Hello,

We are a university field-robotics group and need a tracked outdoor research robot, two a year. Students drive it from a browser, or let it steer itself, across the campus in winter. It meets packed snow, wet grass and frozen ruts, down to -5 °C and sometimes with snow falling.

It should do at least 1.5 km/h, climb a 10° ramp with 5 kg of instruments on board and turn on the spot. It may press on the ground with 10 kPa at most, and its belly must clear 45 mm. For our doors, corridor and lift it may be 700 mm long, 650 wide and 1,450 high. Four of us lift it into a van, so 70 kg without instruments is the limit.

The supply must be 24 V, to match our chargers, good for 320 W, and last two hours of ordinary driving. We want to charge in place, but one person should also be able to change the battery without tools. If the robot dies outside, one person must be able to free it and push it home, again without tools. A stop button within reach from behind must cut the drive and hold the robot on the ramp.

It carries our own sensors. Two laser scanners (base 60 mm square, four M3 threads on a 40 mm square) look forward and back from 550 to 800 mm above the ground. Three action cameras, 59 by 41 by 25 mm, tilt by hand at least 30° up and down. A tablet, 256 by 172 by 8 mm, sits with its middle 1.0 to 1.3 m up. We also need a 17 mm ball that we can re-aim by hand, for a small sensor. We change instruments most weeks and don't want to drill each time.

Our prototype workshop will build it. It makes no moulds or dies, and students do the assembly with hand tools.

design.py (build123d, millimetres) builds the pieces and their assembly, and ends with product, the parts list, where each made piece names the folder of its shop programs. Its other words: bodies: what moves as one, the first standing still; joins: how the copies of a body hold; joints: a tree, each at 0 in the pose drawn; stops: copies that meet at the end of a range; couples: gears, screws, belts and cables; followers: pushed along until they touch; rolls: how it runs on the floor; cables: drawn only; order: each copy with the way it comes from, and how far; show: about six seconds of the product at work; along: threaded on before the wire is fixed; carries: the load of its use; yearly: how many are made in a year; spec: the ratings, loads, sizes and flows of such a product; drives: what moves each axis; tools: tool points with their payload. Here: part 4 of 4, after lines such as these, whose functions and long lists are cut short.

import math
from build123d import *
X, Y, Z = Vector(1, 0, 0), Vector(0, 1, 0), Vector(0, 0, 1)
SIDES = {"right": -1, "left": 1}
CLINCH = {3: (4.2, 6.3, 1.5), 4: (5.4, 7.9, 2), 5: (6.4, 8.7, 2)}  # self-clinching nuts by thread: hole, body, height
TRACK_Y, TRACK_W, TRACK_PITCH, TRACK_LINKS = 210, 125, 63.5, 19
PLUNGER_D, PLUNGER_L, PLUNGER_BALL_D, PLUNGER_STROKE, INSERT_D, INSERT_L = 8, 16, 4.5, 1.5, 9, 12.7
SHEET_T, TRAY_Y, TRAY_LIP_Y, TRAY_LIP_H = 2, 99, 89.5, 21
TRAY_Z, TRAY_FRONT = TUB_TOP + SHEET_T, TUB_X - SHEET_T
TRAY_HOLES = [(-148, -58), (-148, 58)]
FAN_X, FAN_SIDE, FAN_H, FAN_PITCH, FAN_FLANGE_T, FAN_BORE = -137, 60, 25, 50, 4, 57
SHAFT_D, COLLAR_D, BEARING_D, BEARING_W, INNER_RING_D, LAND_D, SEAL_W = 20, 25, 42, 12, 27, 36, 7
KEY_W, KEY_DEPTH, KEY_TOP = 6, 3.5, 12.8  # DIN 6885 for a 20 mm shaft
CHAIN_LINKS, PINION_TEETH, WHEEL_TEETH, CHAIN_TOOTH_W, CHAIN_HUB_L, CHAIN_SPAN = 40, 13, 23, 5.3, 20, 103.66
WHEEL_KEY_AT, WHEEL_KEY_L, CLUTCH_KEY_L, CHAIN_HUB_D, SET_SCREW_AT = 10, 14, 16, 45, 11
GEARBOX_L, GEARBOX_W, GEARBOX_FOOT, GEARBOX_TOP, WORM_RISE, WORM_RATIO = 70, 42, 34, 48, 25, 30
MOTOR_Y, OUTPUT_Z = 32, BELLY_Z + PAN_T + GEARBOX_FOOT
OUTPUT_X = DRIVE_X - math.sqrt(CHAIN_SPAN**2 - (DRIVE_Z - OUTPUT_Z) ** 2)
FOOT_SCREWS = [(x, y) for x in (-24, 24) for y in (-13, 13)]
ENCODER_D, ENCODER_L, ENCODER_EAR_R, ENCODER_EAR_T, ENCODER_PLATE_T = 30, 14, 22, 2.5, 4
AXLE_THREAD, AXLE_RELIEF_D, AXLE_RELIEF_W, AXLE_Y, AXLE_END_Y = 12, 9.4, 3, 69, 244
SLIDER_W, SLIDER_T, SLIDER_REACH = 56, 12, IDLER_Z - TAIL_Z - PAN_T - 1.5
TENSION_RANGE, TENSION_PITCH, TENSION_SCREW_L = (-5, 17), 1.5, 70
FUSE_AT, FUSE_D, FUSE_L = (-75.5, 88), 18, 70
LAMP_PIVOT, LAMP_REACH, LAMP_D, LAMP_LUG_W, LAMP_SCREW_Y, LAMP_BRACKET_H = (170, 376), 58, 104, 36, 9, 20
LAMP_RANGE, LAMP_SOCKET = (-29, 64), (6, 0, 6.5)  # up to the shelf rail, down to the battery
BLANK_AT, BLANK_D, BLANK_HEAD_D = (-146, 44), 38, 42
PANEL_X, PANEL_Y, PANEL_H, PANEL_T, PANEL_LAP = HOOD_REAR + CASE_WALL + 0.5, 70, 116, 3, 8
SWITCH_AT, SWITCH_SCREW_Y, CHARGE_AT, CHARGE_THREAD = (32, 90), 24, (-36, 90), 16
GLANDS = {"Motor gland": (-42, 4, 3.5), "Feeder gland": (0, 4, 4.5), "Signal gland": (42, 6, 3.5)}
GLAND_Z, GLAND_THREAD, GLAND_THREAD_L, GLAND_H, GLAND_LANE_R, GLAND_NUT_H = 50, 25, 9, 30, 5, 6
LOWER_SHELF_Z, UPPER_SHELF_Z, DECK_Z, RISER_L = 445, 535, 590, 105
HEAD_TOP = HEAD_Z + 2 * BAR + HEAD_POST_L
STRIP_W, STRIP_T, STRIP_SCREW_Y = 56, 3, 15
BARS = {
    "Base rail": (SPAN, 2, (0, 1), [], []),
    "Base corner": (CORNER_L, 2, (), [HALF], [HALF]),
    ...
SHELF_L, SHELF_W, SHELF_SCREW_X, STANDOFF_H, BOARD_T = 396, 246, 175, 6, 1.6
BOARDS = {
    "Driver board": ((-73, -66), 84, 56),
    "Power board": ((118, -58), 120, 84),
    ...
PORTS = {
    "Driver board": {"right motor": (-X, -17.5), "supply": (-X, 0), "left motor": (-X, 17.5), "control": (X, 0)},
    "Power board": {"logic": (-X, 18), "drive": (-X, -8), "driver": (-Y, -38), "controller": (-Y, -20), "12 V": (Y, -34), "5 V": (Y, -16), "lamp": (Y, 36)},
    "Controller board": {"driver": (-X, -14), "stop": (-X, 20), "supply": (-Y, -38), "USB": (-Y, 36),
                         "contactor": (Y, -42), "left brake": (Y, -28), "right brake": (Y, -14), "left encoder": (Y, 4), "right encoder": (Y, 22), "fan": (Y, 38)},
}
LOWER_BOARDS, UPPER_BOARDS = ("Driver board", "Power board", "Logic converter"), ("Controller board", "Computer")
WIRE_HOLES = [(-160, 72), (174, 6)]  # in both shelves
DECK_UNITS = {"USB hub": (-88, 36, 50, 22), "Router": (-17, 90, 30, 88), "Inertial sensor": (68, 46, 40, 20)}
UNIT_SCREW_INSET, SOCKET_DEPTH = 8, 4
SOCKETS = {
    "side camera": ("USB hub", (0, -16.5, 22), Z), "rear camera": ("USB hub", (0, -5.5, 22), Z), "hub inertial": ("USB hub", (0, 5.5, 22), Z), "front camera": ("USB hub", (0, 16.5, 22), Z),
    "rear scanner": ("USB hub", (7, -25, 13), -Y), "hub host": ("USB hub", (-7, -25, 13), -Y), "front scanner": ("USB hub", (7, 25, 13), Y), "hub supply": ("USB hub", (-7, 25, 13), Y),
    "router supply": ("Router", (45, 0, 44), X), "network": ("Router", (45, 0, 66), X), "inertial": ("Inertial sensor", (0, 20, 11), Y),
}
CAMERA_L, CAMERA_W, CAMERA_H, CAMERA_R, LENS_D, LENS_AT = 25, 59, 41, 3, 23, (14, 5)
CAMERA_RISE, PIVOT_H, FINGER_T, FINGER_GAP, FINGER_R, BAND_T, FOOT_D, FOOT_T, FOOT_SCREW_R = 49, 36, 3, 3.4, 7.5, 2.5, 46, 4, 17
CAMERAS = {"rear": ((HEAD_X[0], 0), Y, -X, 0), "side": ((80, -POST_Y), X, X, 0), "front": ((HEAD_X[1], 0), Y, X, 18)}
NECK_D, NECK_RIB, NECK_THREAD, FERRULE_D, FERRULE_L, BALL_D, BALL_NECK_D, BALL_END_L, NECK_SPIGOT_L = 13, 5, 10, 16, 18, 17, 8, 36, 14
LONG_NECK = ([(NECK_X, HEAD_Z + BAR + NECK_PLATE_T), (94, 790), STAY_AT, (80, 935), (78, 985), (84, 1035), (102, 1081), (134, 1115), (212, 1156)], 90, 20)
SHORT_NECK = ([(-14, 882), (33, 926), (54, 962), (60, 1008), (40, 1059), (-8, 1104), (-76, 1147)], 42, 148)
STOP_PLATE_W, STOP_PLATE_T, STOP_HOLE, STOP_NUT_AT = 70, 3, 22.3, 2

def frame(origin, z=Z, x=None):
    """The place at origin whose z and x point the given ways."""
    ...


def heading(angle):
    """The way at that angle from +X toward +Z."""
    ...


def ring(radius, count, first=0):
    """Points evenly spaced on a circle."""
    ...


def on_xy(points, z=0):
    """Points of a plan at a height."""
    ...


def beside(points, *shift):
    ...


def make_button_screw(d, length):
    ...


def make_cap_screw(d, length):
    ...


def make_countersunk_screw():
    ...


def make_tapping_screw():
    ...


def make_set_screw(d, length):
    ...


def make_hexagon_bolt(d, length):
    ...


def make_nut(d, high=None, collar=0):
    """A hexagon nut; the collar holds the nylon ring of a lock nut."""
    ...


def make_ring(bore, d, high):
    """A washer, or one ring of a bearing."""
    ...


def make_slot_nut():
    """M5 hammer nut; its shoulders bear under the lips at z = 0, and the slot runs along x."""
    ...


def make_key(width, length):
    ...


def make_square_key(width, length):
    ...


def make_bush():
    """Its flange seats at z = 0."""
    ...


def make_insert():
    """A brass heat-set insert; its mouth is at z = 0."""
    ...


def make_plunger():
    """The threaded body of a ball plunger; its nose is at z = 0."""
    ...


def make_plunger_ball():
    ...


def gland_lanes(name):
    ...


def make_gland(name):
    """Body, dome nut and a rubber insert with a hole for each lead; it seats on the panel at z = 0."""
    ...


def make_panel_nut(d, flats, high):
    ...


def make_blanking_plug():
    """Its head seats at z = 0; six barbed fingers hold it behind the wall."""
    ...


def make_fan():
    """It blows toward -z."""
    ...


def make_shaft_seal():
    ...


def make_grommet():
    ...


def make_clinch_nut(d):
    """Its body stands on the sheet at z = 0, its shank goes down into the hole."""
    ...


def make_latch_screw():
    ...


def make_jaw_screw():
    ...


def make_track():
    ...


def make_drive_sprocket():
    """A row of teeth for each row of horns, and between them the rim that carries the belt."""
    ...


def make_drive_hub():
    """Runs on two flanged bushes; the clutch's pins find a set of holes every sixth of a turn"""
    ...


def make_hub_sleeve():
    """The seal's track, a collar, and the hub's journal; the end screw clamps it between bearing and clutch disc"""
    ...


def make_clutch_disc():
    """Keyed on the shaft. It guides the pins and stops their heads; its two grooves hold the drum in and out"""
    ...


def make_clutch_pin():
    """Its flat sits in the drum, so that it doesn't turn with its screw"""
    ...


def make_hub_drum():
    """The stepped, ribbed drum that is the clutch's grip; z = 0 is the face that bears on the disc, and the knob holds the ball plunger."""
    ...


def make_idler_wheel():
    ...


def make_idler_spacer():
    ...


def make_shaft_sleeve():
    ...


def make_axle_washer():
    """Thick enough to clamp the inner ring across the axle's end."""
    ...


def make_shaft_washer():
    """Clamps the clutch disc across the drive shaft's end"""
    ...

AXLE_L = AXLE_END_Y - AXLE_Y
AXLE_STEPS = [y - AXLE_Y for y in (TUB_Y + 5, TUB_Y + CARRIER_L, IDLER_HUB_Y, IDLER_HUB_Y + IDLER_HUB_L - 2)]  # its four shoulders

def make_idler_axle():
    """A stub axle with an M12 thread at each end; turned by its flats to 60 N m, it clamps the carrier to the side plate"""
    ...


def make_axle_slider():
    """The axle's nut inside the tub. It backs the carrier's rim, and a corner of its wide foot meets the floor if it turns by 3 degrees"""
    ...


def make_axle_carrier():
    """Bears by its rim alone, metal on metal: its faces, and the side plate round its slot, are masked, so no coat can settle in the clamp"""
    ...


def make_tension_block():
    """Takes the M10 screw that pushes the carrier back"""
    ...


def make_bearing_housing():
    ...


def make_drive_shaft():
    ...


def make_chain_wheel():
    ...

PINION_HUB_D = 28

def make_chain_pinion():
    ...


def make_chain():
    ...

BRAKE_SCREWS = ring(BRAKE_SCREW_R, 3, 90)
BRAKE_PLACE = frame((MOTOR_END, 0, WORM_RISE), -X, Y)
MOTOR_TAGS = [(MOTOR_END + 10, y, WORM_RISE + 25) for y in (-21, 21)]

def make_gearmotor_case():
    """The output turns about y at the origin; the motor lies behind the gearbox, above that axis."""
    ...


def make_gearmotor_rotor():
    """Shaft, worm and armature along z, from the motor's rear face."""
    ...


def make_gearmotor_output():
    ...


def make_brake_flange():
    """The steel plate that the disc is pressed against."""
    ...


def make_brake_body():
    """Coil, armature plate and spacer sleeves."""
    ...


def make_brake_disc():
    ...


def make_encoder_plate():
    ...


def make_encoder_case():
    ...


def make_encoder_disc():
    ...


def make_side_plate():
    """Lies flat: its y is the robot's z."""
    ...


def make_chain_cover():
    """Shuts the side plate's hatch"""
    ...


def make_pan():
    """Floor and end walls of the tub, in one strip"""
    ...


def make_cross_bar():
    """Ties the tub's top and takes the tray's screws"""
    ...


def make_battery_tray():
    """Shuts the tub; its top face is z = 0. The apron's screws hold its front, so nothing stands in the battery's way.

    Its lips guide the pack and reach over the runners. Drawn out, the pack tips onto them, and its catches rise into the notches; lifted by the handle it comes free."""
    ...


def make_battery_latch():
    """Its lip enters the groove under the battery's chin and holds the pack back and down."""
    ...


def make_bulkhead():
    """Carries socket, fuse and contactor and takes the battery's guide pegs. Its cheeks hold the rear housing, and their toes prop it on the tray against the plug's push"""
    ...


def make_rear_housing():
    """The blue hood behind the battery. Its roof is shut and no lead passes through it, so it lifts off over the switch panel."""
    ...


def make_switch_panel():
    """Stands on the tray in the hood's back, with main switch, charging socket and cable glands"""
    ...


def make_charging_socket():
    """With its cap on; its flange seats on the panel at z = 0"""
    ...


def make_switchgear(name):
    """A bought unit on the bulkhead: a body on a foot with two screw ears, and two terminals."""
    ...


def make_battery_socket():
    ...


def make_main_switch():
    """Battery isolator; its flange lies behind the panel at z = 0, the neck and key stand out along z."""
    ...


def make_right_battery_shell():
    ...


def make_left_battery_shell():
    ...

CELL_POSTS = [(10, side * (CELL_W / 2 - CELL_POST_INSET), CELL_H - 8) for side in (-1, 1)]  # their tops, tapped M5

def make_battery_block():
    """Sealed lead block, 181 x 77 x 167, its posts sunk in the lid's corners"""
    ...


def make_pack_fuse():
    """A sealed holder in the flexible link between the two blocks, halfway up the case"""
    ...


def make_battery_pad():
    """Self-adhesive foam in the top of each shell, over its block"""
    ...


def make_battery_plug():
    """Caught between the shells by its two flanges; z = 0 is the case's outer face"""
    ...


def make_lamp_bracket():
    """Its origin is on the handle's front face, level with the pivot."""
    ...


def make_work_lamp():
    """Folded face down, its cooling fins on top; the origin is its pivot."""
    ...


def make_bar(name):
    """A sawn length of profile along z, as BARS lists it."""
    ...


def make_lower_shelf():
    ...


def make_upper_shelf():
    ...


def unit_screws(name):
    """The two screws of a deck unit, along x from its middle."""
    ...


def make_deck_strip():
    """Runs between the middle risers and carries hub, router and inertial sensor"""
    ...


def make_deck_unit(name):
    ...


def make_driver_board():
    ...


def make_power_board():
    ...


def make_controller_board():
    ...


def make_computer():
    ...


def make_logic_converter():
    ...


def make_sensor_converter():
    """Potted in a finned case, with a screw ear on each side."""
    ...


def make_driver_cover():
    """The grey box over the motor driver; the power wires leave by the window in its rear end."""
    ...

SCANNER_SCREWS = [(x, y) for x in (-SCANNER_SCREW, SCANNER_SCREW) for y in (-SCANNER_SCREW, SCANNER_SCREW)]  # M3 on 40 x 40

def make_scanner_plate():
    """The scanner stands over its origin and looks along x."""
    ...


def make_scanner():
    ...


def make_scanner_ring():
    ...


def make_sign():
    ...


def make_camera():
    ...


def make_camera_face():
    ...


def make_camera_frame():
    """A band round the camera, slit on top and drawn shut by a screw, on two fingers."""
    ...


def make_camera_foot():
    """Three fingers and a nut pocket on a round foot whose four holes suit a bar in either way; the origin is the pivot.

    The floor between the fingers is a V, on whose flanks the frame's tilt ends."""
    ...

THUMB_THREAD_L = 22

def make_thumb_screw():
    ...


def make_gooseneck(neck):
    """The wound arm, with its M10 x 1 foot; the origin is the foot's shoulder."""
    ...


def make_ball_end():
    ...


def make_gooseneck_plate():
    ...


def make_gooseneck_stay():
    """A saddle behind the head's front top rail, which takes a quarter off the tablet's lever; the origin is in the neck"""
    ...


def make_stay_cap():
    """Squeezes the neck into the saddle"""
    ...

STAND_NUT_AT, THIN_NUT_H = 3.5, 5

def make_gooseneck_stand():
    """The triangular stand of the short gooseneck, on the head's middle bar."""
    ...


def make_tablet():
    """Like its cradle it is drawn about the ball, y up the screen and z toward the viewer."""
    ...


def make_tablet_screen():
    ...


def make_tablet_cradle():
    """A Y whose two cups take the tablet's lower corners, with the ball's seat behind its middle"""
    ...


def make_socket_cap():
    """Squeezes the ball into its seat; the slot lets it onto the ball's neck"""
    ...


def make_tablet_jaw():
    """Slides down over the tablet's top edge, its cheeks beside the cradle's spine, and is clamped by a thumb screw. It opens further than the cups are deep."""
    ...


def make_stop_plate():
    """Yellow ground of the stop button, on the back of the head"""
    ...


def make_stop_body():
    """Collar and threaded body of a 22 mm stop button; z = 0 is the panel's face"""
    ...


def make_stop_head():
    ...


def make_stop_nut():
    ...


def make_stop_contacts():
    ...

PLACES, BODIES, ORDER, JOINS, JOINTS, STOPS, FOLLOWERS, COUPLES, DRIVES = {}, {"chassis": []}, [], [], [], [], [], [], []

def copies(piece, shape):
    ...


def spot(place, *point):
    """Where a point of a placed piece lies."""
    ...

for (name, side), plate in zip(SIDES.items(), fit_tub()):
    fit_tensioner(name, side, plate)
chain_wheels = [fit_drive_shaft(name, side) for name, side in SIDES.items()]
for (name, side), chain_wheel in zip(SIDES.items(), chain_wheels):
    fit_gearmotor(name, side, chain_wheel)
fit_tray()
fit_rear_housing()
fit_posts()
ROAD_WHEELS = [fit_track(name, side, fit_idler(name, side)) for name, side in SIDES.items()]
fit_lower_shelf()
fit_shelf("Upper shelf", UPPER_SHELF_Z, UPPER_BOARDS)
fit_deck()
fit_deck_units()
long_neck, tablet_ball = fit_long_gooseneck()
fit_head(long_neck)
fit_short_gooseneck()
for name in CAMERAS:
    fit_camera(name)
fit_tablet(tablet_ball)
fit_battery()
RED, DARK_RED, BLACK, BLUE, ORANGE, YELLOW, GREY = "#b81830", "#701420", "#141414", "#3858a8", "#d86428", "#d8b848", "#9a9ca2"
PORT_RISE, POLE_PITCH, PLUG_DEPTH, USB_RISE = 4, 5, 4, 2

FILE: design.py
VH_PORTS, VH_DEPTH = (("Controller board", "supply"), ("Controller board", "fan")), 9  # these sockets reach further in from the edge
XT60, XT90 = 7.2 / POLE_PITCH, 11 / POLE_PITCH  # how much further apart these plugs' poles lie


def cable(d, colour, *points, first="chassis"):
    """A cable along straight runs between the points; each corner is rounded as widely as its two runs allow."""
    points = [Vector(p) for p in points]
    runs = [b - a for a, b in zip(points, points[1:])]
    ways = [run.normalized() for run in runs]
    tangents = [0, *[math.tan(math.radians(a.get_angle(b)) / 2) for a, b in zip(ways, ways[1:])], 0]
    room = [run.length / max(a + b, 0.001) for run, a, b in zip(runs, tangents, tangents[1:])]
    through = [(points[0], ways[0])]
    for k in range(1, len(runs)):
        reach = min(room[k - 1], room[k]) * tangents[k]
        through += [(points[k] - ways[k - 1] * reach, ways[k - 1]), (points[k] + ways[k] * reach, ways[k])]
    through.append((points[-1], ways[-1]))
    kept = [(p, way) for k, (p, way) in enumerate(through) if k == 0 or k == len(through) - 1 or min((p - through[k - 1][0]).length, (p - points[-1]).length) > 1]
    return {"d": d, "finish": f"{colour} plastic", "through": [["chassis" if k else first, list(p), list(way)] for k, (p, way) in enumerate(kept)]}


def port_place(board, name):
    """The middle of a connector's mouth on its board's edge, and the way it looks."""
    _, length, width = BOARDS[board]
    way, along = PORTS[board][name]
    return (Vector(way.X * length / 2, along) if way.X else Vector(along, way.Y * width / 2)), way


def port(board, name, lead, pole=0):
    """A cable's end at a connector, and its first corner."""
    at, way = port_place(board, name)
    shelf = LOWER_SHELF_Z if board in LOWER_BOARDS else UPPER_SHELF_Z
    at += Vector(*BOARDS[board][0], shelf + SHEET_T + STANDOFF_H + BOARD_T + PORT_RISE) + Z.cross(way) * pole * POLE_PITCH / 2
    return [at - way * (VH_DEPTH if (board, name) in VH_PORTS else PLUG_DEPTH), at + way * lead]


def socket(name, lead):
    """A cable's last corner, and its end in a socket of a deck unit."""
    unit, at, way = SOCKETS[name]
    at = Vector(at) + Vector(DECK_UNITS[unit][0], 0, DECK_Z + STRIP_T)
    return [at + way * lead, at - way * SOCKET_DEPTH]


def upright(hole, lane, *heights):
    """A lane through a grommet, given by its angle from the hole's middle."""
    (x, y), = ring(7, 1, lane)
    return [(hole[0] + x, hole[1] + y, z) for z in heights]


def camera_lead(name, *way):
    (x, y), _, look, down = CAMERAS[name]
    place = frame((x, y, HEAD_TOP + PIVOT_H), Z, look) * Rot(0, down, 0)
    return cable(3.5, BLACK, spot(place, 0, CAMERA_W / 2, CAMERA_RISE), spot(place, 0, CAMERA_W / 2 + 36, CAMERA_RISE), *way, *socket(f"{name} camera", 45), first=f"{name} camera")


def through_gland(name, lane, reach=14):
    """A lead's way in from its drip loop, which hangs lower than the gland, to its first corner inside the hood."""
    u, v = gland_lanes(name)[lane]
    y, z, fan_out = GLANDS[name][0] + u, TRAY_Z + GLAND_Z + v, (u + v / 2) * 0.6
    mouth, end = PANEL_X - GLAND_H, PANEL_X + GLAND_THREAD_L
    return [(mouth - 48, y + fan_out, z - 32), (mouth - 14, y, z), (mouth, y, z), (end, y, z), (end + reach, y, z)]


def into_tub(side, lane, corner, low):
    """From a corner inside the hood, over the fan if it must, and down through a tray grommet to a height."""
    hole = TRAY_HOLES[side > 0]
    (x, y, _), = upright(hole, lane * side, 0)
    return [(x, y, 178) if corner[1] * side > 0 else (x, y, 188 + (corner[2] - 204) / 2), (x, y, TRAY_Z), (x, y, low)]


def motor_leads():
    """From the driver, in a loop outside the right rear post, through their gland and down the tray to the motor's tags."""
    loop = [(-172, -137, 459), (-212, -141, 440), (-212, -146, 396), (-280, -152, 345), (-232, -152, 300), (-176, -146, 372), (-140, -137, 358), (-106, -137, 315), (-135, -137, 266), (-203, -137, 235), (-290, -132, 205)]
    leads = []
    for (name, side), colours, lanes in zip(SIDES.items(), ((RED, BLACK), (ORANGE, BLUE)), ((2, 1), (3, 0))):
        for pole, colour, lane in zip((-1, 1), colours, lanes):
            tag = Vector(OUTPUT_X, side * MOTOR_Y, OUTPUT_Z) + Vector(MOTOR_TAGS[pole > 0]) - X * 5
            z, outer, gland = tag.Z + 0.5, pole == side, through_gland("Motor gland", lane)
            down = into_tub(side, 0 if outer else 240, gland[-1], z)
            under = [(-125, tag.Y, z)] if outer else [(down[0][0], tag.Y, z), (-139, tag.Y, z)]
            leads.append(cable(3.5, colour, *port("Driver board", f"{name} motor", 42 + 6 * side, pole * XT60), *beside(loop, 2 * pole, 2 * side, 2 * pole + 3 * side),
                               (-285, gland[0][1] - 20, gland[0][2]), *gland, *down, *under, tag))
    return leads


def feeders():
    """From the switchgear out through their gland, across the hood's back, round the rail and along the lower shelf to the power board."""
    way = [(-282, 5, 205), (-245, 12, 290), (-205, -10, 290), (-196, -85, 285), (-182, -134, 300), (-166, -134, 410), (-140, -132, 456), (-70, -112, 456), (18, -112, 456)]

    def feeder(colour, start, lane, reach, shift, *plug):
        return cable(4.5, colour, *start, *through_gland("Feeder gland", lane, reach)[::-1], *beside(way, *shift), *port("Power board", *plug)[::-1])

    return [
        feeder(RED, [(-133.5, -27, 210)], 2, 27, (4, 2, -3), "drive", 25, -XT90),
        feeder(BLACK, [(-112, -9, 270), (-138, -9, 270)], 1, 20, (0, -2, -3), "drive", 20, XT90),
        feeder(DARK_RED, [(-146, 22, 246)], 0, 18, (2, 2, 3), "logic", 35, -XT60),
        feeder(BLACK, [(-112, -9, 267), (-116, 0, 240)], 3, 42, (-4, -2, 2), "logic", 30, XT60)]


def signal_leads():
    """From the controller down through both shelves and behind the hood, to the contactor's coil, the fan, the brakes and the encoders."""
    def down(name, lane, gland_lane):
        start, corner = port("Controller board", name, 76 + lane / 18)
        (x, y), = ring(7, 1, lane)
        hanging = beside([(-235, 76, 385), (-285, 70, 205)], x, y, -x)
        return [start, corner, *upright(WIRE_HOLES[0], lane, corner.Z + 8, UPPER_SHELF_Z + 3, 400 - x), *hanging, *through_gland("Signal gland", gland_lane)]

    fan = Vector(FAN_X, FAN_SIDE / 2, 174)
    leads = [cable(3.5, BLACK, *down("contactor", 0, 2), (-130, 18, 203), (-122, 8, 199), (-122, -10, 203)),
             cable(3.5, BLACK, *down("fan", 108, 4), fan + Y * 18, fan + Y * 4),
             *[cable(1.3, colour, *beside([fan + Y * 4, fan], 0.7 * pole, 0, 0)) for pole, colour in ((1, RED), (-1, BLACK))]]  # its two cores, out of the sheath
    for (name, side), lanes, gland_lanes_taken in zip(SIDES.items(), ((72, 144), (288, 216)), ((1, 3), (0, 5))):
        brake, encoder = (down(f"{name} {unit}", *taken) for unit, taken in zip(("brake", "encoder"), zip(lanes, gland_lanes_taken)))
        leads.append(cable(3.5, BLACK, *brake, *into_tub(side, 70, brake[-1], 136), (-124, side * 56, 136)))
        level = OUTPUT_Z + WORM_RISE
        leads.append(cable(3.5, GREY, *encoder, *into_tub(side, 130, encoder[-1], level), (-150, side * (MOTOR_Y + ENCODER_D / 2), level)))
    return leads


LAMP_PLUG = Vector(LAMP_PIVOT[0], 0, LAMP_PIVOT[1]) + Vector(LAMP_SOCKET)
CONTROL_LOOP = [(-100, -135, 545), (-176, -135, 517), (-210, -135, 477), (-194, -150, 441), (-140, -150, 433), (-67, -140, 446), (8, -128, 470), (26, -95, 470)]
DRIVE_LOOP = [(45, -143, 445), (2, -143, 414), (-37, -143, 386), (-88, -143, 360), (-143, -156, 364), (-168, -156, 399), (-150, -142, 468), (-146, -100, 468)]
CABLES = [
    # battery pack: from the outer posts to the plug, and from the inner ones to the fuse that links the blocks
    *[cable(4.5, colour, (-52, side * 57.5, 319.5), (-52, side * 28, 319.5), (-78, side * 22, 319.5), (-77, side * 10, 295), (-77, side * 10, 278)) for side, colour in ((1, RED), (-1, BLACK))],
    *[cable(4.5, BLUE, (-52, side * 15, 325.5), (-75.5, side * 32, 325.5), (-75.5, side * 60, 290), (-75.5, side * 60, 247), (-75.5, side * FUSE_L / 2, 247)) for side in (-1, 1)],
    # socket to fuse to main switch to contactor, and the charging socket's leads
    cable(4.5, RED, (-110.5, 12, 270), (-117.5, 42, 268), (-117.5, 42, 233)),
    cable(4.5, RED, (-118, 42, 212), (-140, 42, 212), (-147, 42, 246)),
    cable(4.5, RED, (-147, 19, 249), (-140, -30, 249), (-133.5, -30, 231)),
    cable(2.5, RED, (-153.5, -33, 249), (-143, -33, 252), (-130, 0, 262), (-130, 42, 258), (-145, 42, 250)),
    cable(2.5, BLACK, (-153.5, -39, 249), (-130, -39, 256), (-112, -30, 270), (-111, -12, 270)),
    *feeders(),
    # drives
    *[cable(4, colour, *port("Power board", "driver", 40 + 3 * pole, pole * XT60), *beside(DRIVE_LOOP, 2 * pole, 0, -5 * pole), *port("Driver board", "supply", 31 + 3 * pole, -pole * XT60)[::-1]) for pole, colour in ((-1, DARK_RED), (1, RED))],
    *[cable(3.5, colour, *port("Controller board", "driver", 25, pole), *beside(CONTROL_LOOP, 2 * pole, 0, -2 * pole), *port("Driver board", "control", 50, pole)[::-1]) for pole, colour in ((-1, BLUE), (1, RED))],
    *motor_leads(),
    *signal_leads(),
    *[cable(2, BLACK, *port("Controller board", "stop", 30, pole / 2), *beside([(-100, 62, 549), (-100, 62, 620), (-98, 50, 700), (-98, 0, 725), (-98, 0, 751)], -1.5 * pole, 0, 0)) for pole in (-1, 1)],
    # branches of the power board
    cable(3.5, YELLOW, *port("Controller board", "supply", 44), (-68, -162, 505), (-88, -162, 456), (-72, -162, 418), (-30, -162, 402), (26, -162, 386), (66, -158, 416), *port("Power board", "controller", 42)[::-1]),
    cable(4, DARK_RED, *port("Power board", "12 V", 24), (60, 12, 492), (-20, 15, 492), (-90, 15, 460), (-134, 15, 460)),
    cable(4, DARK_RED, *port("Power board", "5 V", 30), (98, 48, 461), (122, 48, 461)),
    *[cable(2, BLACK, *beside([LAMP_PLUG, LAMP_PLUG + Z * 17, *upright(WIRE_HOLES[1], 0, 415, 443, 464)], 0, 1.2 * pole, 0), *port("Power board", "lamp", 18 + pole, pole / 2)[::-1], first="lamp") for pole in (-1, 1)],
    # 5 V and 12 V
    cable(3.5, DARK_RED, (188, 45, 461), (208, 45, 461), (204, 22, 492), *upright(WIRE_HOLES[1], -30, 506, 540, 578), (186, -45, 578), (186, -45, 554)),
    cable(3.5, DARK_RED, (188, 51, 461), (212, 51, 461), (200, 30, 500), *upright(WIRE_HOLES[1], 120, 508, 538, 556), (165, 72, 556), (100, 78, 556), (60, 78, 612), *socket("hub supply", 53)),
    cable(4, GREY, (-182, -37, 462), (-182, -136, 464), (-182, -136, 395), (-178, -170, 395), (-136, -168, 447), (-93, -168, 492), (-8, -146, 552), (61, -140, 590), (104, -132, 607), (92, -70, 630), *socket("router supply", 30)),
    cable(3.5, BLACK, (-168, 37, 470), (-160, 72, 470), (-160, 72, 612), (-190, 60, 614), (-190, 30, 614)),
    cable(3.5, BLACK, (-150, 37, 470), *upright(WIRE_HOLES[0], 36, 470, 570, 625), (-60, 86, 630), (100, 70, 650), (112, 12, 635), (165, 12, 618), (191, 12, 618)),
    # data
    cable(3.5, BLACK, *beside(port("Controller board", "USB", 24), 0, 0, USB_RISE), (124, -122, 549), (124, -81, 549)),
    cable(4, BLACK, (124, -9, 551), (124, 30, 551), (100, 45, 556), (96, 45, 630), (80, 10, 660), *socket("network", 25)),
    cable(3.5, BLACK, (143, -81, 549), (143, -108, 549), (100, -88, 556), (95, -80, 605), (20, -75, 612), *socket("hub host", 50)),
    cable(3.5, BLACK, (-190, -30, 614), (-190, -80, 612), (-72, -88, 600), (-62, -134, 598), (-86, -136, 555), (-118, -136, 528), (-154, -136, 534), (-139, -141, 562), (-99, -141, 590), (-62, -138, 608), (-66, -80, 608), *socket("rear scanner", 28)),
    cable(3.5, BLACK, (191, -12, 618), (165, -12, 618), (112, -8, 628), (90, 55, 622), (20, 58, 606), *socket("front scanner", 33)),
    cable(3.5, GREY, *socket("inertial", 22)[::-1], (40, 42, 645), (-60, 36, 662), *socket("hub inertial", 40)),
    camera_lead("rear", (-98, -62, 880), (-96, -50, 800), (-92, -20, 700)),
    camera_lead("side", (84, -40, 870), (50, -40, 790), (10, -45, 740), (0, -45, 680), (-60, -40, 672)),
    camera_lead("front", (112, 60, 880), (110, 62, 800), (110, 62, 697), (110, 62, 675), (-50, 50, 680)),
]

# ---------------------------------------------------------------- The robot

if __name__ == "__main__":
    assembly = Compound(children=[
        *copies("Pan", make_pan()),  # Pan
        *copies("Side plate", make_side_plate()),  # Side plate
        *copies("Chain cover", make_chain_cover()),  # Chain cover
        *copies("Cross bar", make_cross_bar()),  # Cross bar
        *copies("Track", make_track()),  # Track
        *copies("Drive sprocket", make_drive_sprocket()),  # Drive sprocket
        *copies("Drive hub", make_drive_hub()),  # Drive hub
        *copies("Hub bush", make_bush()),  # Hub bush
        *copies("Hub sleeve", make_hub_sleeve()),  # Hub sleeve
        *copies("Clutch disc", make_clutch_disc()),  # Clutch disc
        *copies("Clutch pin", make_clutch_pin()),  # Clutch pin
        *copies("Hub drum", make_hub_drum()),  # Hub drum
        *copies("Insert M8", make_insert()),  # Insert M8
        *copies("Ball plunger", make_plunger()),  # Ball plunger
        *copies("Plunger ball", make_plunger_ball()),  # Plunger ball
        *copies("Idler wheel", make_idler_wheel()),  # Idler wheel
        *copies("Idler spacer", make_idler_spacer()),  # Idler spacer
        *copies("Axle washer", make_axle_washer()),  # Axle washer
        *copies("Shaft washer", make_shaft_washer()),  # Shaft washer
        *copies("Axle slider", make_axle_slider()),  # Axle slider
        *copies("Idler axle", make_idler_axle()),  # Idler axle
        *copies("Axle carrier", make_axle_carrier()),  # Axle carrier
        *copies("Tension block", make_tension_block()),  # Tension block
        *copies("Bearing housing", make_bearing_housing()),  # Bearing housing
        *copies("Drive shaft", make_drive_shaft()),  # Drive shaft
        *copies("Shaft sleeve", make_shaft_sleeve()),  # Shaft sleeve
        *copies("Bearing inner ring", make_ring(SHAFT_D, INNER_RING_D, BEARING_W)),  # Bearing inner ring
        *copies("Bearing outer ring", make_ring(INNER_RING_D, BEARING_D, BEARING_W)),  # Bearing outer ring
        *copies("Shaft seal", make_shaft_seal()),  # Shaft seal
        *copies("Chain wheel", make_chain_wheel()),  # Chain wheel
        *copies("Chain pinion", make_chain_pinion()),  # Chain pinion
        *copies("Chain", make_chain()),  # Chain
        *copies("Gearmotor case", make_gearmotor_case()),  # Gearmotor case
        *copies("Gearmotor rotor", make_gearmotor_rotor()),  # Gearmotor rotor
        *copies("Gearmotor output", make_gearmotor_output()),  # Gearmotor output
        *copies("Brake", make_brake_body()),  # Brake
        *copies("Brake flange", make_brake_flange()),  # Brake flange
        *copies("Brake disc", make_brake_disc()),  # Brake disc
        *copies("Encoder plate", make_encoder_plate()),  # Encoder plate
        *copies("Encoder", make_encoder_case()),  # Encoder
        *copies("Encoder disc", make_encoder_disc()),  # Encoder disc
        *copies("Battery tray", make_battery_tray()),  # Battery tray
        *copies("Fan", make_fan()),  # Fan
        *copies("Battery latch", make_battery_latch()),  # Battery latch
        *copies("Bulkhead", make_bulkhead()),  # Bulkhead
        *copies("Rear housing", make_rear_housing()),  # Rear housing
        *copies("Blanking plug", make_blanking_plug()),  # Blanking plug
        *copies("Switch panel", make_switch_panel()),  # Switch panel
        *copies("Motor gland", make_gland("Motor gland")),  # Motor gland
        *copies("Feeder gland", make_gland("Feeder gland")),  # Feeder gland
        *copies("Signal gland", make_gland("Signal gland")),  # Signal gland
        *copies("Gland nut", make_panel_nut(GLAND_THREAD, 32, GLAND_NUT_H)),  # Gland nut
        *copies("Charging socket", make_charging_socket()),  # Charging socket
        *copies("Charging socket nut", make_panel_nut(CHARGE_THREAD, 19, 3)),  # Charging socket nut
        *copies("Battery socket", make_battery_socket()),  # Battery socket
        *copies("Main fuse", make_switchgear("Main fuse")),  # Main fuse
        *copies("Contactor", make_switchgear("Contactor")),  # Contactor
        *copies("Main switch", make_main_switch()),  # Main switch
        *copies("Grommet", make_grommet()),  # Grommet
        *copies("Right battery shell", make_right_battery_shell()),  # Right battery shell
        *copies("Left battery shell", make_left_battery_shell()),  # Left battery shell
        *copies("Battery block", make_battery_block()),  # Battery block
        *copies("Pack fuse", make_pack_fuse()),  # Pack fuse
        *copies("Battery pad", make_battery_pad()),  # Battery pad
        *copies("Battery plug", make_battery_plug()),  # Battery plug
        *copies("Lamp bracket", make_lamp_bracket()),  # Lamp bracket
        *copies("Work lamp", make_work_lamp()),  # Work lamp
        *copies("Base rail", make_bar("Base rail")),  # Base rail
        *copies("Base corner", make_bar("Base corner")),  # Base corner
        *copies("Post", make_bar("Post")),  # Post
        *copies("Shelf rail", make_bar("Shelf rail")),  # Shelf rail
        *copies("Cross rail", make_bar("Cross rail")),  # Cross rail
        *copies("Carrier rail", make_bar("Carrier rail")),  # Carrier rail
        *copies("Scanner rail", make_bar("Scanner rail")),  # Scanner rail
        *copies("Deck rail", make_bar("Deck rail")),  # Deck rail
        *copies("Scanner stub", make_bar("Scanner stub")),  # Scanner stub
        *copies("Riser", make_bar("Riser")),  # Riser
        *copies("Head bottom rail", make_bar("Head bottom rail")),  # Head bottom rail
        *copies("Head post", make_bar("Head post")),  # Head post
        *copies("Head top rail", make_bar("Head top rail")),  # Head top rail
        *copies("Lower shelf", make_lower_shelf()),  # Lower shelf
        *copies("Upper shelf", make_upper_shelf()),  # Upper shelf
        *copies("Driver board", make_driver_board()),  # Driver board
        *copies("Power board", make_power_board()),  # Power board
        *copies("Controller board", make_controller_board()),  # Controller board
        *copies("Driver cover", make_driver_cover()),  # Driver cover
        *copies("Logic converter", make_logic_converter()),  # Logic converter
        *copies("Sensor converter", make_sensor_converter()),  # Sensor converter
        *copies("Computer", make_computer()),  # Computer
        *copies("Deck strip", make_deck_strip()),  # Deck strip
        *copies("USB hub", make_deck_unit("USB hub")),  # USB hub
        *copies("Router", make_deck_unit("Router")),  # Router
        *copies("Inertial sensor", make_deck_unit("Inertial sensor")),  # Inertial sensor
        *copies("Scanner plate", make_scanner_plate()),  # Scanner plate
        *copies("Scanner", make_scanner()),  # Scanner
        *copies("Front scanner ring", make_scanner_ring()),  # Front scanner ring
        *copies("Rear scanner ring", make_scanner_ring()),  # Rear scanner ring
        *copies("Sign", make_sign()),  # Sign
        *copies("Stop plate", make_stop_plate()),  # Stop plate
        *copies("Stop button", make_stop_body()),  # Stop button
        *copies("Stop button head", make_stop_head()),  # Stop button head
        *copies("Stop button nut", make_stop_nut()),  # Stop button nut
        *copies("Stop contacts", make_stop_contacts()),  # Stop contacts
        *copies("Camera", make_camera()),  # Camera
        *copies("Camera face", make_camera_face()),  # Camera face
        *copies("Camera frame", make_camera_frame()),  # Camera frame
        *copies("Camera foot", make_camera_foot()),  # Camera foot
        *copies("Thumb screw", make_thumb_screw()),  # Thumb screw
        *copies("Gooseneck plate", make_gooseneck_plate()),  # Gooseneck plate
        *copies("Gooseneck stay", make_gooseneck_stay()),  # Gooseneck stay
        *copies("Stay cap", make_stay_cap()),  # Stay cap
        *copies("Gooseneck stand", make_gooseneck_stand()),  # Gooseneck stand
        *copies("Long gooseneck", make_gooseneck(LONG_NECK)),  # Long gooseneck
        *copies("Long gooseneck ball", make_ball_end()),  # Long gooseneck ball
        *copies("Short gooseneck", make_gooseneck(SHORT_NECK)),  # Short gooseneck
        *copies("Short gooseneck ball", make_ball_end()),  # Short gooseneck ball
        *copies("Tablet", make_tablet()),  # Tablet
        *copies("Tablet screen", make_tablet_screen()),  # Tablet screen
        *copies("Tablet cradle", make_tablet_cradle()),  # Tablet cradle
        *copies("Tablet jaw", make_tablet_jaw()),  # Tablet jaw
        *copies("Jaw screw", make_jaw_screw()),  # Jaw screw
        *copies("Socket cap", make_socket_cap()),  # Socket cap
        *copies("Screw M3x8", make_button_screw(3, 8)),  # Screw M3x8
        *copies("Screw M3x12", make_button_screw(3, 12)),  # Screw M3x12
        *copies("Screw M4x8", make_button_screw(4, 8)),  # Screw M4x8
        *copies("Screw M5x8", make_button_screw(5, 8)),  # Screw M5x8
        *copies("Screw M5x10", make_button_screw(5, 10)),  # Screw M5x10
        *copies("Screw M5x12", make_button_screw(5, 12)),  # Screw M5x12
        *copies("Screw M5x16", make_button_screw(5, 16)),  # Screw M5x16
        *copies("Screw M6x14", make_button_screw(6, 14)),  # Screw M6x14
        *copies("Cap screw M3x6", make_cap_screw(3, 6)),  # Cap screw M3x6
        *copies("Cap screw M3x45", make_cap_screw(3, 45)),  # Cap screw M3x45
        *copies("Cap screw M6x16", make_cap_screw(6, 16)),  # Cap screw M6x16
        *copies("Cap screw M6x35", make_cap_screw(6, 35)),  # Cap screw M6x35
        *copies("Countersunk screw M3x16", make_countersunk_screw()),  # Countersunk screw M3x16
        *copies("Set screw M4x6", make_set_screw(4, 6)),  # Set screw M4x6
        *copies("Set screw M6x10", make_set_screw(6, 10)),  # Set screw M6x10
        *copies("Tapping screw", make_tapping_screw()),  # Tapping screw

        *copies("Latch screw", make_latch_screw()),  # Latch screw
        *copies("Bolt M6x50", make_hexagon_bolt(6, 50)),  # Bolt M6x50
        *copies("Bolt M8x20", make_hexagon_bolt(8, 20)),  # Bolt M8x20
        *copies("Tension screw", make_hexagon_bolt(10, TENSION_SCREW_L)),  # Tension screw
        *copies("Nut M3", make_nut(3)),  # Nut M3
        *copies("Nut M4", make_nut(4)),  # Nut M4
        *copies("Nut M5", make_nut(5)),  # Nut M5
        *copies("Nut M10", make_nut(10)),  # Nut M10
        *copies("Thin nut M10x1", make_nut(10, THIN_NUT_H)),  # Thin nut M10x1
        *copies("Lock nut M6", make_nut(6, collar=1.8)),  # Lock nut M6
        *copies("Lock nut M12", make_nut(12, collar=3.6)),  # Lock nut M12
        *copies("Slot nut", make_slot_nut()),  # Slot nut
        *copies("Washer M6", make_ring(6.4, 12, 1.6)),  # Washer M6
        *copies("Wave washer M6", make_ring(6.4, 12, 0.5)),  # Wave washer M6
        *copies("Clinch nut M3", make_clinch_nut(3)),  # Clinch nut M3
        *copies("Clinch nut M4", make_clinch_nut(4)),  # Clinch nut M4
        *copies("Clinch nut M5", make_clinch_nut(5)),  # Clinch nut M5
        *copies("Standoff", make_ring(3, CLINCH[3][0], SHEET_T + STANDOFF_H)),  # Standoff
        *copies("Key 2x8", make_key(2, 8)),  # Key 2x8
        *copies("Key 4x16", make_key(4, 16)),  # Key 4x16
        *copies("Key 6x14", make_key(KEY_W, WHEEL_KEY_L)),  # Key 6x14
        *copies("Key 6x16", make_square_key(KEY_W, CLUTCH_KEY_L)),  # Key 6x16
    ])


def made(material, finish, *names, **more):
    return {name: {"folder": name.lower().replace(" ", "_"), "material": material, "finish": finish, **more} for name in names}


def bought(what, material, finish, grams, **more):
    return {"bought": what, "material": material, "finish": finish, "grams": grams, **more}


def threads(d, pitch, starts, way, length, male=False):
    return [{"male": male, "d": d, "pitch": pitch, "from": list(Vector(start)), "to": list(Vector(start) + way * length)} for start in starts]


def deck_unit(name, what, grams):
    return bought(what, "ABS", "black plastic", grams, threads=threads(3, 0.5, on_xy(unit_screws(name)), Z, 6))


def gooseneck(name, neck, length, grams):
    # The tablet asks 1 N m, too near the 1.3 of a hollow gooseneck: this kind has a soft aluminium rod inside its winding
    what = f"tablet gooseneck {NECK_D} mm x {length}, solid 8 mm aluminium core, M10x1 foot, {BALL_D} mm ball, holds 3.5 N m"
    return {name: bought(what, STEEL, "black paint", grams, threads=threads(NECK_THREAD, 1, [(0, 0, 0)], -heading(neck[1]), 10, True)), f"{name} ball": bought(what, STEEL, "black paint", 25)}


STEEL, ALUMINIUM, SHEET_ALUMINIUM = "mild steel S235", "aluminium 6061-T6", "aluminium 5052-H32"
GEARMOTOR = "DC motor 24 V 120 W, 3000 rpm, with sealed worm gearbox 30:1, 7 N m rated, 17 N m peak, rear shaft"
BRAKE, ENCODER = "spring-applied brake 1 N m, 24 V 10 W, bore 8, 56 x 32, with steel friction flange", "kit encoder 5 V, 100 pulses, two channels, bore 8"
SCANNER, CAMERA = "laser scanner 12 V 8 W, 270 deg, 30 m, USB, IP64", "action camera 59 x 41, USB, 5 V 2 W"
PLUNGER, CHARGING = "ball plunger M8 x 16, slot, steel, 15 to 30 N", "two-pole charging socket 32 V, M16, with cap and a 10 A fuse in its lead"
TABLET, STOP_BUTTON = "tablet computer 10 inch, with its own protected battery and Wi-Fi", "emergency stop button 22 mm, 40 mm head, twist release, 2 NC"

product = {
    "name": "Tracked outdoor research robot",
    "yearly": 2,
    "pieces": {
        **made("structural steel S355", "black paint", "Pan", "Side plate", "Cross bar", "Battery tray"),
        **made("structural steel S355", "zinc steel", "Axle slider", threads=threads(AXLE_THREAD, 1.75, [(0, 0, 0)], Z, SLIDER_T)),
        **made(STEEL, "black paint", "Bulkhead", "Lamp bracket", "Gooseneck plate", "Tension block"),
        **made(STEEL, "zinc steel", "Battery latch", "Encoder plate"),
        **made("stainless steel 304", "stainless steel", "Shaft sleeve", "Idler spacer", "Axle washer", "Shaft washer", "Hub sleeve", "Clutch pin"),
        **made("steel C45", "blackened steel", "Drive shaft"),
        **made("alloy steel 42CrMo4", "blackened steel", "Idler axle", threads=[
            *threads(AXLE_THREAD, 1.75, [(0, 0, 0)], Z, AXLE_STEPS[0] - AXLE_RELIEF_W, True), *threads(AXLE_THREAD, 1.75, [(0, 0, AXLE_L)], -Z, AXLE_L - AXLE_STEPS[3] - AXLE_RELIEF_W, True)]),
        **made(ALUMINIUM, "black paint", "Drive hub", "Bearing housing"),
        **made(ALUMINIUM, "#14393c paint", "Axle carrier"),
        **made(ALUMINIUM, "aluminium", "Scanner plate", "Clutch disc"),
        **made("aluminium 6063-T6", "aluminium", *BARS),
        **made(SHEET_ALUMINIUM, "aluminium", "Lower shelf", "Upper shelf", "Deck strip"),
        **made(SHEET_ALUMINIUM, "black paint", "Chain cover", "Switch panel"),
        **made(SHEET_ALUMINIUM, "yellow paint", "Stop plate"),
        **made("acetal (POM)", "black plastic", "Drive sprocket", "Idler wheel"),
        **made("PA12", "#12489c plastic", "Right battery shell", "Left battery shell", "Rear housing"),
        **made("PA12", "black plastic", "Hub drum", "Camera frame", "Camera foot", "Gooseneck stand", "Gooseneck stay", "Stay cap", "Tablet cradle", "Tablet jaw", "Socket cap"),
        **made("PA12", "#77797f plastic", "Driver cover"),
        **made("PET", "white plastic", "Sign"),
        **made("foam", "dark grey plastic", "Battery pad"),
        **made("FR4", "green plastic", "Driver board", "Power board", "Controller board"),
        "Track": bought(f"rubber track {TRACK_W} x {TRACK_PITCH} x {TRACK_LINKS} links, cord reinforced, with drive horns", "rubber", "black rubber", 2800),
        "Bearing inner ring": {"bought": "BEARING 6004", "finish": "blackened steel"},  # sealed on both sides, 2RS
        "Bearing outer ring": {"bought": "BEARING 6004", "finish": "blackened steel"},
        "Shaft seal": bought("rotary shaft seal 25 x 42 x 7 AS, NBR", "rubber NBR", "black rubber", 12),
        "Hub bush": bought("flanged composite bush 25 x 28 x 16.5, flange 35", STEEL, "steel", 19.35),
        "Insert M8": {"bought": f"INSERT M8x{INSERT_L}"},
        "Ball plunger": bought(PLUNGER, STEEL, "blackened steel", 4.79, threads=threads(PLUNGER_D, 1.25, [(0, 0, 0)], -Z, PLUNGER_L, True)),
        "Plunger ball": bought(PLUNGER, "bearing steel 100Cr6", "steel", 0.37),
        "Chain wheel": bought("sprocket 06B-1, 23 teeth, bore 20 with keyway and set screw hole", "steel C45", "blackened steel", 290, threads=threads(6, 1, [(-CHAIN_HUB_D / 2, 0, SET_SCREW_AT)], X, 12.5)),
        "Chain pinion": bought("sprocket 06B-1, 13 teeth, bore 12 with keyway and set screw hole", "steel C45", "blackened steel", 95, threads=threads(4, 0.7, [(PINION_HUB_D / 2, 0, SET_SCREW_AT)], -X, 6.2)),
        "Chain": bought(f"roller chain 06B-1, simplex, {CHAIN_LINKS} pitches", "steel C45", "blackened steel", 155),
        "Gearmotor case": bought(GEARMOTOR, "aluminium A380", "dark grey paint", 1750, threads=[
            *threads(6, 1, on_xy(FOOT_SCREWS, -GEARBOX_FOOT), Z, 12), *threads(3, 0.5, [spot(BRAKE_PLACE, *p) for p in BRAKE_SCREWS], X, 11)]),
        "Gearmotor rotor": bought(GEARMOTOR, "steel C45", "steel", 750),
        "Gearmotor output": bought(GEARMOTOR, "steel C45", "steel", 160),
        "Brake": bought(BRAKE, STEEL, "zinc steel", 305),
        "Brake flange": bought(BRAKE, STEEL, "steel", 53),
        "Brake disc": bought(BRAKE, STEEL, "dark grey paint", 25),
        "Encoder": bought(ENCODER, "PC", "black plastic", 12),
        "Encoder disc": bought(ENCODER, ALUMINIUM, "aluminium", 3),
        "Battery block": bought("sealed lead battery 12 V 20 Ah, 181 x 77 x 167", "ABS", "black plastic", 5900, threads=threads(5, 0.8, CELL_POSTS, -Z, 10)),
        "Pack fuse": bought("fuse 50 A 32 V, 10 x 38, in a sealed in-line holder for 6 mm2", "PC", "black plastic", 35),
        "Battery plug": bought("two-pole battery plug 60 V 50 A", "PC", "grey plastic", 30),
        "Battery socket": bought("two-pole battery socket 60 V 50 A, panel mount", "PC", "grey plastic", 35),
        "Main fuse": bought("fuse 40 A 32 V in its holder", "PA6", "black plastic", 45),
        "Contactor": bought("contactor 80 A, coil 24 V 4 W", "PA6", "black plastic", 160),
        "Main switch": bought("battery isolator switch 48 V 100 A", "PA6", "red plastic", 80, threads=threads(4, 0.7, on_xy(ring(SWITCH_SCREW_Y, 2)), -Z, 6)),
        "Charging socket": bought(CHARGING, "PA6", "black plastic", 22, threads=threads(CHARGE_THREAD, 1, [(0, 0, 0)], -Z, 12, True)),
        "Charging socket nut": bought(CHARGING, "PA6", "black plastic", 1, threads=threads(CHARGE_THREAD, 1, [(0, 0, 0)], Z, 3)),
        **{name: bought(f"cable gland M25 x 1.5 with a {count} x {d} mm sealing insert, nylon, IP68", "PA6", "black plastic", 20, threads=threads(GLAND_THREAD, 1.5, [(0, 0, 0)], -Z, GLAND_THREAD_L, True))
           for name, (_, count, d) in GLANDS.items()},
        "Gland nut": bought("locknut M25 x 1.5, nylon", "PA6", "black plastic", 2.8, threads=threads(GLAND_THREAD, 1.5, [(0, 0, 0)], Z, GLAND_NUT_H)),
        "Blanking plug": bought(f"hole plug {BLANK_D} mm, domed head {BLANK_HEAD_D}, panel to 3.2", "PA6", "black plastic", 3.5),
        "Fan": bought("axial fan 60 x 60 x 25, 24 V 2 W, 38 m3/h", "PBT-GF30", "black plastic", 64),
        "Grommet": bought("rubber grommet for a 30 mm hole, 30 x 24, 2 mm panel", "rubber", "black rubber", 4.2, flexible=True),
        "Work lamp": bought("LED work lamp 24 V 12 W, round, IP67, with its own switch and two-pin socket", "aluminium A380", "black paint", 330),
        "Logic converter": bought("DC-DC converter module 24 V to 5 V 8 A", "FR4", "#1c50b0 plastic", 50),
        "Sensor converter": bought("potted DC-DC converter 24 V to 12 V 5 A", "aluminium A380", "dark grey paint", 210),
        "Computer": bought("single-board computer 5 V 15 W, with heat sink", "FR4", "#1d2a22 plastic", 95),
        "USB hub": deck_unit("USB hub", "powered USB hub, 7 ports, 5 V", 60),
        "Router": deck_unit("Router", "wireless router 12 V 6 W", 190),
        "Inertial sensor": deck_unit("Inertial sensor", "inertial sensor, 9 axes, USB, 5 V", 40),
        "Scanner": bought(SCANNER, "PC", "black plastic", 200, threads=threads(3, 0.5, on_xy(SCANNER_SCREWS), Z, 8)),
        "Front scanner ring": bought(SCANNER, "PC", "#e8501c plastic", 10),
        "Rear scanner ring": bought(SCANNER, "PC", "black plastic", 10),
        "Camera": bought(CAMERA, "ABS", "black plastic", 60),
        "Camera face": bought(CAMERA, "ABS", "#c4c4c0 plastic", 4),
        "Thumb screw": bought(f"camera mount thumb screw M5 x {THUMB_THREAD_L}", "stainless steel 304", "black plastic", 10, threads=threads(5, 0.8, [(0, 0, 0)], -Z, THUMB_THREAD_L, True)),
        **gooseneck("Long gooseneck", LONG_NECK, 500, 290),
        **gooseneck("Short gooseneck", SHORT_NECK, 350, 200),
        "Tablet": bought(TABLET, ALUMINIUM, "#4a4c58 paint", 420),
        "Tablet screen": bought(TABLET, "glass", "#8c8a98 plastic", 60),
        "Stop button": bought(STOP_BUTTON, "PA6", "black plastic", 14, threads=threads(22, 1.5, [(0, 0, -0.5)], -Z, 12.5, True)),
        "Stop button head": bought(STOP_BUTTON, "PA6", "red plastic", 14),
        "Stop button nut": bought(STOP_BUTTON, "PA6", "grey plastic", 4, threads=threads(22, 1.5, [(0, 0, -STOP_NUT_AT)], -Z, 6)),
        "Stop contacts": bought(STOP_BUTTON, "PA6", "grey plastic", 28),
        **{name: {"bought": "ISO7380 " + name.split()[-1], "finish": "stainless steel"} for name in PLACES if name.startswith("Screw M")},
        **{name: {"bought": "ISO4762 " + name.split()[-1], "finish": "blackened steel"} for name in PLACES if name.startswith("Cap screw M")},
        **{name: {"bought": "ISO4032 " + name.split()[-1]} for name in PLACES if name.startswith("Nut M")},
        "Nut M10": {"bought": "ISO4032 M10", "finish": "blackened steel"},
        "Countersunk screw M3x16": {"bought": "ISO10642 M3x16"},
        **{name: {"bought": "ISO4026 " + name.split()[-1]} for name in PLACES if name.startswith("Set screw M")},
        "Tapping screw": {"bought": "TAPPING 4.2x16"},
        "Bolt M6x50": {"bought": "ISO4017 M6x50"},
        "Bolt M8x20": {"bought": "ISO4017 M8x20"},
        "Tension screw": {"bought": f"ISO4017 M10x{TENSION_SCREW_L}", "finish": "blackened steel"},
        "Thin nut M10x1": {"bought": "ISO4035 M10x1"},
        "Lock nut M6": {"bought": "ISO7040 M6"},
        "Lock nut M12": {"bought": "ISO7040 M12"},
        "Washer M6": {"bought": "ISO7089 M6"},
        "Wave washer M6": {"bought": "DIN137 M6"},
        **{f"Clinch nut M{d}": {"bought": f"CLINCH M{d}"} for d in CLINCH},
        "Standoff": {"bought": f"STANDOFF M3x{SHEET_T + STANDOFF_H}"},
        "Latch screw": bought("knurled thumb screw M6 x 12, low, head 24 x 5", STEEL, "zinc steel", 19.3, threads=threads(6, 1, [(0, 0, 0)], -Z, 12, True)),
        "Jaw screw": bought("knurled thumb screw M4 x 10, with collar, head 16 x 9.5", "stainless steel 303", "stainless steel", 8.5, threads=threads(4, 0.7, [(0, 0, 0)], -Z, 10, True)),
        "Slot nut": bought("hammer nut for profile 20, slot 6, M5, steel", STEEL, "zinc steel", 1, threads=threads(5, 0.8, [(0, 0, 1.3)], -Z, 4.4)),  # the 25 series has the same slot
        **{f"Key {w}x{length}": bought(f"parallel key DIN6885 A {w} x {w} x {length}, steel C45", "steel C45", "steel", round(w * w * length * 0.0075, 1)) for w, length in ((2, 8), (4, 16), (6, 14))},
        "Key 6x16": bought("parallel key DIN6885 B 6 x 6 x 16, steel C45", "steel C45", "steel", 4.5),
    },
    "bodies": BODIES,
    "joins": JOINS,  # the screws of shafts, housings, gearmotors and tower also get thread locker, which isn't listed
    "joints": JOINTS,
    "stops": STOPS,
    "followers": FOLLOWERS,
    "couples": COUPLES,
    "drives": DRIVES,
    "rolls": {"along": [1, 0, 0], "wheels": ROAD_WHEELS},  # the sprockets roll on the tracks, and it also turns by running them apart
    "tools": [{"on": "Deck rail-1", "at": [0, 0, DECK_Z], "payload_kg": 5}],
    "carries": [{"on": ["Deck rail-1", "Deck rail-2"], "newtons": 50}],
    # Rails
    #   24 V main, 6 mm2, from two 12 V 20 Ah blocks with a 50 A fuse between them: plug and socket, 40 A fuse, main switch; the charging socket hangs on it before the switch
    #   24 V drive, 13 A rated, 32 A peak: contactor, XT90 plug (45 A) and 30 A fuse on the power board, red 4 mm2 pair with XT60 plugs (30 A steady, 60 A peak) to the driver board;
    #     a resistor on the power board precharges its capacitors from the logic rail, and the controller lets the drivers sleep for 5 s before it closes the contactor
    #   24 V logic, 5 A: from the main switch by an XT60 plug, then fused branches of the power board to both converters, the lamp and (yellow) the controller
    #   24 V safe, 1 A: from the controller through the stop button, for the contactor's coil and both brakes
    #   12 V, 5 A, sensor converter: both scanners, router (grey); 5 V, 8 A, logic converter: computer, hub
    #   5 V, 1 A, regulator on the controller, for up to 42 V in: microcontroller, encoders
    # Motors: a synchronous full bridge each on the driver board, which chops at 16 A, by XT60 plugs and the red and black (right) and the orange and blue leads (left);
    #   the blue and red four-core cables bring pulse, direction and enable, and take both currents and the driver's zero back; starts and stops are ramped over 0.5 s
    # Brakes and contactor coil: a transistor each on the controller, by the black two-core leads; an open brake is held at half duty
    # Fan: on the controller's 24 V, by a black two-core lead; it blows the hood's air along both motors and out of the belly
    # Encoders: inputs of the controller, by the grey four-core leads; stop button: in the safe rail, by its two black leads
    # On the controller only leads of one pin-out fit each other's sockets: supply and fan VH 2, coils XH 2, stop button XH 3, encoders XH 4, driver XH 8
    # Scanners, cameras, inertial sensor: USB to the hub; hub and the microcontroller's own socket: USB to the computer; router: by network lead; tablet: by radio
    # Plugs and ring lugs aren't drawn, nor the ties at the grommets and on the right rear post, which keep the loops off the track
    "cables": CABLES,
    "order": ORDER,
    "show": [
        {"move": {"roll": 500}, "seconds": 2},
        {"move": {"front camera": -35, "side camera": 25, "rear camera": -25, "tablet.tilt": 10}, "seconds": 1},
        {"move": {"front camera": 15, "side camera": 0, "rear camera": 0, "tablet.tilt": 0}, "seconds": 1},
        {"move": {"roll": 0}, "seconds": 2},
    ],
    "spec": {"grams": 52000, "volts": 24, "watts": 320, "run_hours": 2},
}
